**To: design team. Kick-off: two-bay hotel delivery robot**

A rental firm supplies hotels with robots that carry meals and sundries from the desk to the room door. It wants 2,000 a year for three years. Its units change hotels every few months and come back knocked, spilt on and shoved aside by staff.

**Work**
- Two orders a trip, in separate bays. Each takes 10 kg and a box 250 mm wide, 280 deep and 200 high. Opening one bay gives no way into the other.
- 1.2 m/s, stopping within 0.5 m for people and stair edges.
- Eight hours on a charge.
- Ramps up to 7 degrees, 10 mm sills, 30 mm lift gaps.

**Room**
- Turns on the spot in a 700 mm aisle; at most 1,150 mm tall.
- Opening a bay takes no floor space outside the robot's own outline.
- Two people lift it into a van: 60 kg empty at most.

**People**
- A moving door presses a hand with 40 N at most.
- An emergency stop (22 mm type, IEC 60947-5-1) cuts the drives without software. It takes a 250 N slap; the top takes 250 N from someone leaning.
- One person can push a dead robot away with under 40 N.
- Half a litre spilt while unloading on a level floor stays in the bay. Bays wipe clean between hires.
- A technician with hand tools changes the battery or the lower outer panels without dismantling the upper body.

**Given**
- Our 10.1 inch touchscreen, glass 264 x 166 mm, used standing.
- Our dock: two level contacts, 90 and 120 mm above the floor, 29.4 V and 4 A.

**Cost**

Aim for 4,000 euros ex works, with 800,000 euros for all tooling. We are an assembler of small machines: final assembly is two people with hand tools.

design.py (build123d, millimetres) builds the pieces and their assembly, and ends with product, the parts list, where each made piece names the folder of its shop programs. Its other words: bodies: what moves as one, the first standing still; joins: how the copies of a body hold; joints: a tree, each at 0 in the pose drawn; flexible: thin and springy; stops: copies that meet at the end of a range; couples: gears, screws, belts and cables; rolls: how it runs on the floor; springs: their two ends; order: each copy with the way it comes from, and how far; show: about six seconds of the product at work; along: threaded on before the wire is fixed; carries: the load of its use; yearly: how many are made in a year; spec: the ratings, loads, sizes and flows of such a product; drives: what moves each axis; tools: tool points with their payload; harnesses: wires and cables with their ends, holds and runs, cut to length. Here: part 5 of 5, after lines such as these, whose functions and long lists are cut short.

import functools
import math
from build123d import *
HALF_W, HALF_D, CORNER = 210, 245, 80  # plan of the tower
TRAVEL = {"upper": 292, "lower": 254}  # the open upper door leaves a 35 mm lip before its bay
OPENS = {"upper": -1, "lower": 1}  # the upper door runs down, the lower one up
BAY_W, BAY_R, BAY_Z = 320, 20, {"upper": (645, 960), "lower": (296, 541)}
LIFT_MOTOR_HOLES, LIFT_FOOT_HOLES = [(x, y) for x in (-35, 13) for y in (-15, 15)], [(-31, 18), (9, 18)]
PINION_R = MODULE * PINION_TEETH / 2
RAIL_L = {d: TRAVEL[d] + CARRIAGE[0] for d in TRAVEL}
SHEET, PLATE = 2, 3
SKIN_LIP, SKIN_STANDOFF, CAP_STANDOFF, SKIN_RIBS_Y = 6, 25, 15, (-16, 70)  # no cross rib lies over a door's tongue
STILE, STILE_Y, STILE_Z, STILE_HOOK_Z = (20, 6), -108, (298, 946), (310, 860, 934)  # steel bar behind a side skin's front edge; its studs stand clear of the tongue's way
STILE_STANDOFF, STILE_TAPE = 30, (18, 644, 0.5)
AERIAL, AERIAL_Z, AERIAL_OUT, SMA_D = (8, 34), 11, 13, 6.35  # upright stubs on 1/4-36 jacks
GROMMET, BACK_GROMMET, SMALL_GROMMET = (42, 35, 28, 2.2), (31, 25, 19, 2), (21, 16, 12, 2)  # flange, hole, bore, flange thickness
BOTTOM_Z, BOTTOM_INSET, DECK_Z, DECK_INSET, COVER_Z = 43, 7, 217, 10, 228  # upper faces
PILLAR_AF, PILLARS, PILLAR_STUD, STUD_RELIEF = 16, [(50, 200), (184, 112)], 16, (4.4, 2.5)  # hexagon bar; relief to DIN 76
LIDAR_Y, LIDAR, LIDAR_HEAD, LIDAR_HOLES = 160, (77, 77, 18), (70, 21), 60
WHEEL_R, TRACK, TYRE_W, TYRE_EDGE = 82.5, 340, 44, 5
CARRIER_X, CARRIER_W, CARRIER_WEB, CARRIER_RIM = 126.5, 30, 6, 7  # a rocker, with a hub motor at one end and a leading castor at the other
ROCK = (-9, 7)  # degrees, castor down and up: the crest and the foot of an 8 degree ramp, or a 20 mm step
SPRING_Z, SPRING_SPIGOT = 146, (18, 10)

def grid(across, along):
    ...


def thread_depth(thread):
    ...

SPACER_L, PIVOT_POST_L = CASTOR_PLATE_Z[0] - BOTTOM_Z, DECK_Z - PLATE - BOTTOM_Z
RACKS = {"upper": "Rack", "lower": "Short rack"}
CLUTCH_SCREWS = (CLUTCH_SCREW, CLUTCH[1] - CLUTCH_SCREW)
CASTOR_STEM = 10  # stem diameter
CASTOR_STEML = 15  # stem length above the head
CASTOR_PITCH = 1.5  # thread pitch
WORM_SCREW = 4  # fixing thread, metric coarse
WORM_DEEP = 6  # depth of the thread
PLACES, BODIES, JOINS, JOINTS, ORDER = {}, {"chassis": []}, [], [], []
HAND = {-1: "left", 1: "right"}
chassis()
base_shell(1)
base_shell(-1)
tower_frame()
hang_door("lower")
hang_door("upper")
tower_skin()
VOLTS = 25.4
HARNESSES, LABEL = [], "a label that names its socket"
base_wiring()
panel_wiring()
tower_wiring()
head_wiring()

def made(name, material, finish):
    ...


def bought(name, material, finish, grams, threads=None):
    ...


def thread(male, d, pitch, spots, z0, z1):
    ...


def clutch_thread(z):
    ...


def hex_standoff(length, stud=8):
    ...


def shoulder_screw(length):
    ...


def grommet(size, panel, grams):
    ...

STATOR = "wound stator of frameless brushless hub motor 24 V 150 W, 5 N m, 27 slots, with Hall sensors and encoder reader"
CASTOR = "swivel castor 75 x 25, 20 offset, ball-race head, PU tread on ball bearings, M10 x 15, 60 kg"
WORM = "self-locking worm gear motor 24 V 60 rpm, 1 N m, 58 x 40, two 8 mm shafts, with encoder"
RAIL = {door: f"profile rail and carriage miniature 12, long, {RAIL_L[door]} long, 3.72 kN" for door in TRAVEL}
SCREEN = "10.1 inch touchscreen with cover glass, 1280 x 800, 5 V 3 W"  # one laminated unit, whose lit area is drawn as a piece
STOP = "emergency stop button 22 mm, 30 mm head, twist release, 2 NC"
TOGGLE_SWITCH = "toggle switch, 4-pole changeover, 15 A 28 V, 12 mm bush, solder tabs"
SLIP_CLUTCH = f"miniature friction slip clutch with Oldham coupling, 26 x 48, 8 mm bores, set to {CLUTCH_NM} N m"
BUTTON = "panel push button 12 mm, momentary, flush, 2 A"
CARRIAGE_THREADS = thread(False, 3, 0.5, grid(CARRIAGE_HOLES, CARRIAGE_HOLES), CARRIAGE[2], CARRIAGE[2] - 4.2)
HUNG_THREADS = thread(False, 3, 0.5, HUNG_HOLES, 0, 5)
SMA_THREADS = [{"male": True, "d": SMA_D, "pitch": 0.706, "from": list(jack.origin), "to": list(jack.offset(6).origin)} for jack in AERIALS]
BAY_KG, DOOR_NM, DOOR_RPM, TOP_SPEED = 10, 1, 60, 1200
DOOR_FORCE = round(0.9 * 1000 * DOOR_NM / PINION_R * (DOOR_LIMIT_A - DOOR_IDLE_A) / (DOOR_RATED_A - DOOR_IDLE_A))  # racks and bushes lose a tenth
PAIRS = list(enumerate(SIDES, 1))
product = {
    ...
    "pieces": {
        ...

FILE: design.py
        "Pillar": {**made("Pillar", "aluminium 6061-T6", "aluminium"), "threads": thread(False, 6, 1, [(0, 0)], 0, thread_depth(6))},
        "Pillar spacer": {**made("Pillar spacer", "free-cutting steel 11SMnPb30", "zinc steel"), "threads": thread(True, 6, 1, [(0, 0)], SPACER_L + STUD_RELIEF[1], SPACER_L + PILLAR_STUD)},
        "Slit post": made("Slit post", "aluminium 6061-T6", "aluminium"),
        "Wheel carrier": made("Wheel carrier", "aluminium A356", "aluminium"),
        "Rail bar": made("Rail bar", "aluminium 6061-T6", "aluminium"),
        "Pivot post": made("Pivot post", "aluminium 6061-T6", "aluminium"),
        "Pivot pin": made("Pivot pin", "steel C45", "zinc steel"),
        "Computer plate": made("Computer plate", "mild steel S235", "black paint"),
        "Flank plate": made("Flank plate", "mild steel S235", "black paint"),
        "Skin stile": made("Skin stile", "mild steel S235", "zinc steel"),
        "Stile tape": made("Stile tape", "foam", "black foam"),
        "Door inner panel": made("Door inner panel", "ABS", "light grey plastic"),
        "Spring spigot": made("Spring spigot", "aluminium 6061-T6", "aluminium"),
        "Door shaft": made("Door shaft", "free-cutting steel 11SMnPb30", "blackened steel"),
        "Pinion": made("Pinion", "free-cutting steel 11SMnPb30", "blackened steel"),
        "Hub axle": made("Hub axle", "steel C45", "blackened steel"),
        "Hub drum": made("Hub drum", "aluminium A380", "aluminium"),
        "Hub cover": made("Hub cover", "aluminium A380", "aluminium"),
        "Tyre": made("Tyre", "rubber NR", "black rubber"),
        "Bump stop": made("Bump stop", "rubber NR", "black rubber"),
        "Suspension spring": made("Suspension spring", "spring steel", "blackened steel"),
        "Rack": made("Rack", "acetal (POM)", "black plastic"),
        "Short rack": made("Short rack", "acetal (POM)", "black plastic"),
        "Shaft bracket": made("Shaft bracket", "aluminium 5052-H32", "aluminium"),
        "Main board": made("Main board", "FR4", "green plastic"),
        "Wheel driver board": made("Wheel driver board", "FR4", "green plastic"),
        "Door board": made("Door board", "FR4", "green plastic"),
        "Lamp board": made("Lamp board", "FR4", "white plastic"),
        "Stator": bought(STATOR, "steel", "dark grey paint", 760),
        "Winding": bought(STATOR, "copper", "copper", 260),
        "Hall board": bought(STATOR, "FR4", "green plastic", 15),
        "Magnet rotor": bought("outer rotor of frameless hub motor, 30 magnets in a steel ring 110 x 22", "steel", "nickel", 350),
        "Encoder ring": bought("magnetic encoder ring 82 x 66 x 2, 1024 pulses", "ferrite", "black plastic", 14),
        "Bearing inner ring": {"bought": "BEARING 6003"},
        "Bearing outer ring": {"bought": "BEARING 6003"},
        "Lip seal": bought("shaft seal 17 x 28 x 6, NBR", "rubber NBR", "black rubber", 4),
        "Lead seal": bought("rubber cable seal 11 x 4.4 x 8", "rubber NBR", "black rubber", 0.8),
        "Slip clutch": bought(SLIP_CLUTCH, "aluminium", "aluminium", 42, clutch_thread(CLUTCH_SCREWS[0])),
        "Slip clutch hub": bought(SLIP_CLUTCH, "aluminium", "aluminium", 9, clutch_thread(CLUTCH_SCREWS[1])),
        "Pivot bush": bought("flanged plain bush 16 x 18 x 12, flange 24, steel-backed PTFE", "steel", "zinc steel", 7),
        "Shaft bush": bought("flanged plain bush 8 x 10 x 5.5, flange 15, plastic", "PA6", "dark grey plastic", 0.4),
        "Wave washer": {**bought("wave spring washer 17 x 24 x 0.25, for 17 mm shaft, 30 N", "spring steel", "bright steel", 0.43), "flexible": True},
        "Castor stem": bought(CASTOR, "zinc steel", "zinc steel", 57, thread(True, CASTOR_STEM, CASTOR_PITCH, [(0, 0)], 0, CASTOR_STEML)),
        "Castor fork": bought(CASTOR, "zinc steel", "zinc steel", 118),
        "Castor wheel": bought(CASTOR, "pa6", "grey plastic", 110),
        "Door gearbox": bought(WORM, "zinc alloy", "zinc alloy", 230, thread(False, WORM_SCREW, 0.7, LIFT_MOTOR_HOLES, 0, -WORM_DEEP)),
        "Door motor": bought(WORM, "nickel steel", "nickel", 160),
        "Door encoder": bought(WORM, "pa6", "black plastic", 10),
        "Door motor shaft": bought(WORM, "steel", "steel", 25),
        "Upper rail": bought(RAIL["upper"], "bearing steel", "ground steel", round(0.65 * RAIL_L["upper"])),
        "Upper carriage": bought(RAIL["upper"], "bearing steel", "ground steel", 54, CARRIAGE_THREADS),
        "Lower rail": bought(RAIL["lower"], "bearing steel", "ground steel", round(0.65 * RAIL_L["lower"])),
        "Lower carriage": bought(RAIL["lower"], "bearing steel", "ground steel", 54, CARRIAGE_THREADS),
        "Door bumper": bought("screw-on rubber bumper 12 x 10, with steel washer", "rubber", "black rubber", 1.2),
        "End sensor": bought("flat inductive proximity sensor, 5 mm, NPN, 12 V 10 mA, with leads", "PBT", "#e8a020 plastic", 8),
        "Battery": bought("lithium-ion battery pack 25.4 V 20 Ah, 20 A, with protection board, thermistor and switch input", "lithium cells", "#1f6fc4 plastic", 3900),
        "Navigation computer": bought("fanless navigation computer, six cores, with inertial unit, 12 V 12 W", "aluminium", "dark grey paint", 520),
        "Display computer": bought("display computer with Wi-Fi and 4G, 12 V 6 W", "aluminium", "aluminium", 230, SMA_THREADS),
        "Aerial": bought("right-angle stub aerial, SMA", "ABS", "black plastic", 7, thread(False, SMA_D, 0.706, [(0, 0)], 0, 7)),
        "Screen glass": bought(SCREEN, "glass", "black plastic", 400),
        "Screen panel": bought(SCREEN, "glass", "#8fd0ff plastic", 75),
        "Lidar": bought("sealed 360 degree lidar, 30 m, class 1, 5 V 2 W", "PC", "black plastic", 190, thread(False, 3, 0.5, grid(LIDAR_HOLES, LIDAR_HOLES), 0, 6)),
        "Depth camera": bought("stereo depth camera 90 x 25 x 25, USB-C, 5 V 2 W", "aluminium", "black paint", 72, HUNG_THREADS),
        "Cap camera": bought("camera module with window, USB, 5 V 0.5 W", "PC", "dark grey plastic", 9),
        "Cliff sensor": bought("time-of-flight drop sensor, 5 V 0.1 W", "ABS", "black plastic", 5),
        "Safety edge": bought("self-adhesive contact safety edge 20 x 8, 400 long, with 8k2 end resistor, 24 V 10 mA", "rubber EPDM", "grey rubber", 50),
        "Speaker": bought("boxed loudspeaker 8 ohm 3 W", "ABS", "black plastic", 40, HUNG_THREADS),
        "Stop button body": bought(STOP, "pa6", "black plastic", 14, thread(True, 22, 1.5, [(0, 0)], -13, -0.5)),
        "Stop button head": bought(STOP, "pa6", "#b8202c plastic", 9),
        "Stop button nut": bought(STOP, "pa6", "grey plastic", 4, thread(False, 22, 1.5, [(0, 0)], -8, -2)),
        "Stop button contacts": bought(STOP, "pa6", "grey plastic", 28),
        "Push button body": bought(BUTTON, "stainless steel 304", "stainless steel", 5, thread(True, 12, 0.75, [(0, 0)], 0, -12)),
        "Push button": bought(BUTTON, "stainless steel 304", "black paint", 0.8),
        "Push button nut": bought(BUTTON, "nickel brass", "nickel", 1.1, thread(False, 12, 0.75, [(0, 0)], -2, -5)),
        "Main switch": bought("snap-in rocker switch 15 x 10.5, 1-pole, 3 A", "pa6", "black plastic", 2),
        "Free-wheel switch": bought(TOGGLE_SWITCH, "pa6", "black plastic", 55, thread(True, 12, 0.75, [(0, 0)], -SHEET, 8)),
        "Free-wheel switch nut": bought(TOGGLE_SWITCH, "nickel brass", "nickel", 1.1, thread(False, 12, 0.75, [(0, 0)], -2, -5)),
        "Plate grommet": grommet(GROMMET, PLATE, 5.8),
        "Back grommet": grommet(BACK_GROMMET, SHEET, 3),
        "Frame grommet": grommet(SMALL_GROMMET, SHEET, 1.4),
        "Hex standoff M4x15": hex_standoff(CAP_STANDOFF),
        "Hex standoff M4x25": hex_standoff(SKIN_STANDOFF),
        "Hex standoff M4x30": hex_standoff(STILE_STANDOFF, STILE[1]),
        "Shoulder screw M4x2": shoulder_screw(SHEET),
        "Shoulder screw M4x3": shoulder_screw(PLATE),
        "Screw M3x5": {"bought": "ISO7380 M3x5 with thread lock"},
        "Screw M3x6": {"bought": "ISO7380 M3x6"},
        "Screw M3x10": {"bought": "ISO7380 M3x10"},
        "Screw M4x6": {"bought": "ISO7380 M4x6"},
        "Screw M4x8": {"bought": "ISO7380 M4x8"},
        "Screw M4x10": {"bought": "ISO7380 M4x10"},
        "Screw M4x12": {"bought": "ISO7380 M4x12"},
        "Screw M5x12": {"bought": "ISO7380 M5x12"},
        "Screw M6x12": {"bought": "ISO7380 M6x12"},
        "Screw M6x16": {"bought": "ISO7380 M6x16"},
        "Screw M6x20": {"bought": "ISO7380 M6x20"},
        "Screw M8x16": {"bought": "ISO7380 M8x16"},
        "Countersunk screw M3x8": {"bought": "ISO10642 M3x8", "finish": "white paint"},
        "Dowel 12x45": {"bought": "ISO2338 12x45"},
        "Cap screw M3x8": {"bought": "ISO4762 M3x8"},
        "Cap screw M3x10": {"bought": "ISO4762 M3x10"},
        "Tapping screw 2.9x8": {"bought": "TAPPING 2.9x8"},
        "Tapping screw 2.9x9.5": {"bought": "TAPPING 2.9x9.5"},
        "Tapping screw 3.5x9.5": {"bought": "TAPPING 3.5x9.5"},
        "Tapping screw 3.5x13": {"bought": "TAPPING 3.5x13"},
        "Set screw M4x5": {"bought": "ISO4026 M4x5"},
        "Nut M4": {"bought": "ISO4032 M4"},
        "Nut M10": {"bought": "ISO4032 M10"},
        "Clinch nut M3": {"bought": "CLINCH M3"},
        "Clinch nut M4": {"bought": "CLINCH M4"},
        "Clinch nut M6": {"bought": "CLINCH M6"},
        "Clinch standoff M3x10": {"bought": "STANDOFF M3x10"},
        "Clinch standoff M3x12": {"bought": "STANDOFF M3x12"},
        "Clinch stud M4x16": {"bought": "STUD M4x16"},
        "Insert M4": {"bought": "INSERT M4x8"},
    },
    "bodies": BODIES,
    "joins": JOINS,
    "joints": JOINTS,
    "stops": [{"joint": HAND[s] + " carrier", "at": at, "between": [f"Wheel carrier-{n}", f"Bump stop-{n}"]} for n, s in PAIRS for at in ROCK] + [
        {"joint": "upper door", "at": 0, "between": ["Upper carriage-1", "Door bumper-2"]},
        {"joint": "upper door", "at": TRAVEL["upper"], "between": ["Upper carriage-1", "Door bumper-1"]},
        {"joint": "lower door", "at": 0, "between": ["Lower carriage-1", "Door bumper-3"]},
        {"joint": "lower door", "at": TRAVEL["lower"], "between": ["Lower carriage-1", "Door bumper-4"]},
    ],
    "couples": [{"follows": door + " pinions", "drive": door + " door", "ratio": -OPENS[door] * math.degrees(1 / PINION_R), "between": [f"Pinion-{n}", RACKS[door] + "-2"]}
                for door, n in (("lower", 2), ("upper", 4))],

    "springs": [{"copy": f"Suspension spring-{n}", "from": [HAND[s] + " carrier", [s * CARRIER_X, 0, SPRING_Z]], "to": ["chassis", [s * CARRIER_X, 0, DECK_Z - PLATE]]}
                for n, s in PAIRS],
    "drives": [{"joint": HAND[s] + " wheel", "by": [f"Stator-{n}", f"Magnet rotor-{n}"], "rated": 5, "peak": 12,
                "speed": round(math.degrees(TOP_SPEED / WHEEL_R))} for n, s in PAIRS] + [
        {"joint": door + " door", "by": [f"Door gearbox-{n}", f"Door motor shaft-{n}"], "rated": DOOR_FORCE, "peak": DOOR_FORCE,
         "speed": round(DOOR_RPM * math.pi * PINION_R / 30)} for n, door in enumerate(TRAVEL, 1)],
    "rolls": {"along": [0, 1, 0],
              "wheels": [[HAND[s] + " wheel", f"Tyre-{n}"] for n, s in PAIRS] + [[body, names[0]] for body, names in BODIES.items() if "castor wheel" in body]},
    "tools": [{"on": door.capitalize() + " liner-1", "at": [0, 0, BAY_Z[door][0]], "payload_kg": BAY_KG} for door in TRAVEL],
    "carries": [{"on": [door.capitalize() + " liner-1"], "newtons": 10 * BAY_KG} for door in TRAVEL],
    "harnesses": HARNESSES,
    "order": ORDER,
    "show": [
        {"light": True, "seconds": 0.3},
        {"move": {"roll": 500}, "seconds": 1.5},
        {"move": {"upper door": TRAVEL["upper"]}, "seconds": 1.3},
        {"move": {"upper door": 0}, "seconds": 1},
        {"move": {"lower door": TRAVEL["lower"]}, "seconds": 1.3},
        {"move": {"lower door": 0}, "seconds": 1},
        {"move": {"roll": 0}, "seconds": 1.2},
    ],
    "spec": {"size": [2 * HALF_W, 2 * HALF_D, 1027], "grams": 54000, "volts": VOLTS, "watts": 60, "run_hours": 8,
             "loads": [{"on": "Stop button body-1", "newtons": 250, "way": [0, 1, 0]}, {"on": "Top cap-1", "newtons": 250, "way": [0, 0, -1]}]},  # a slap; someone leaning
}
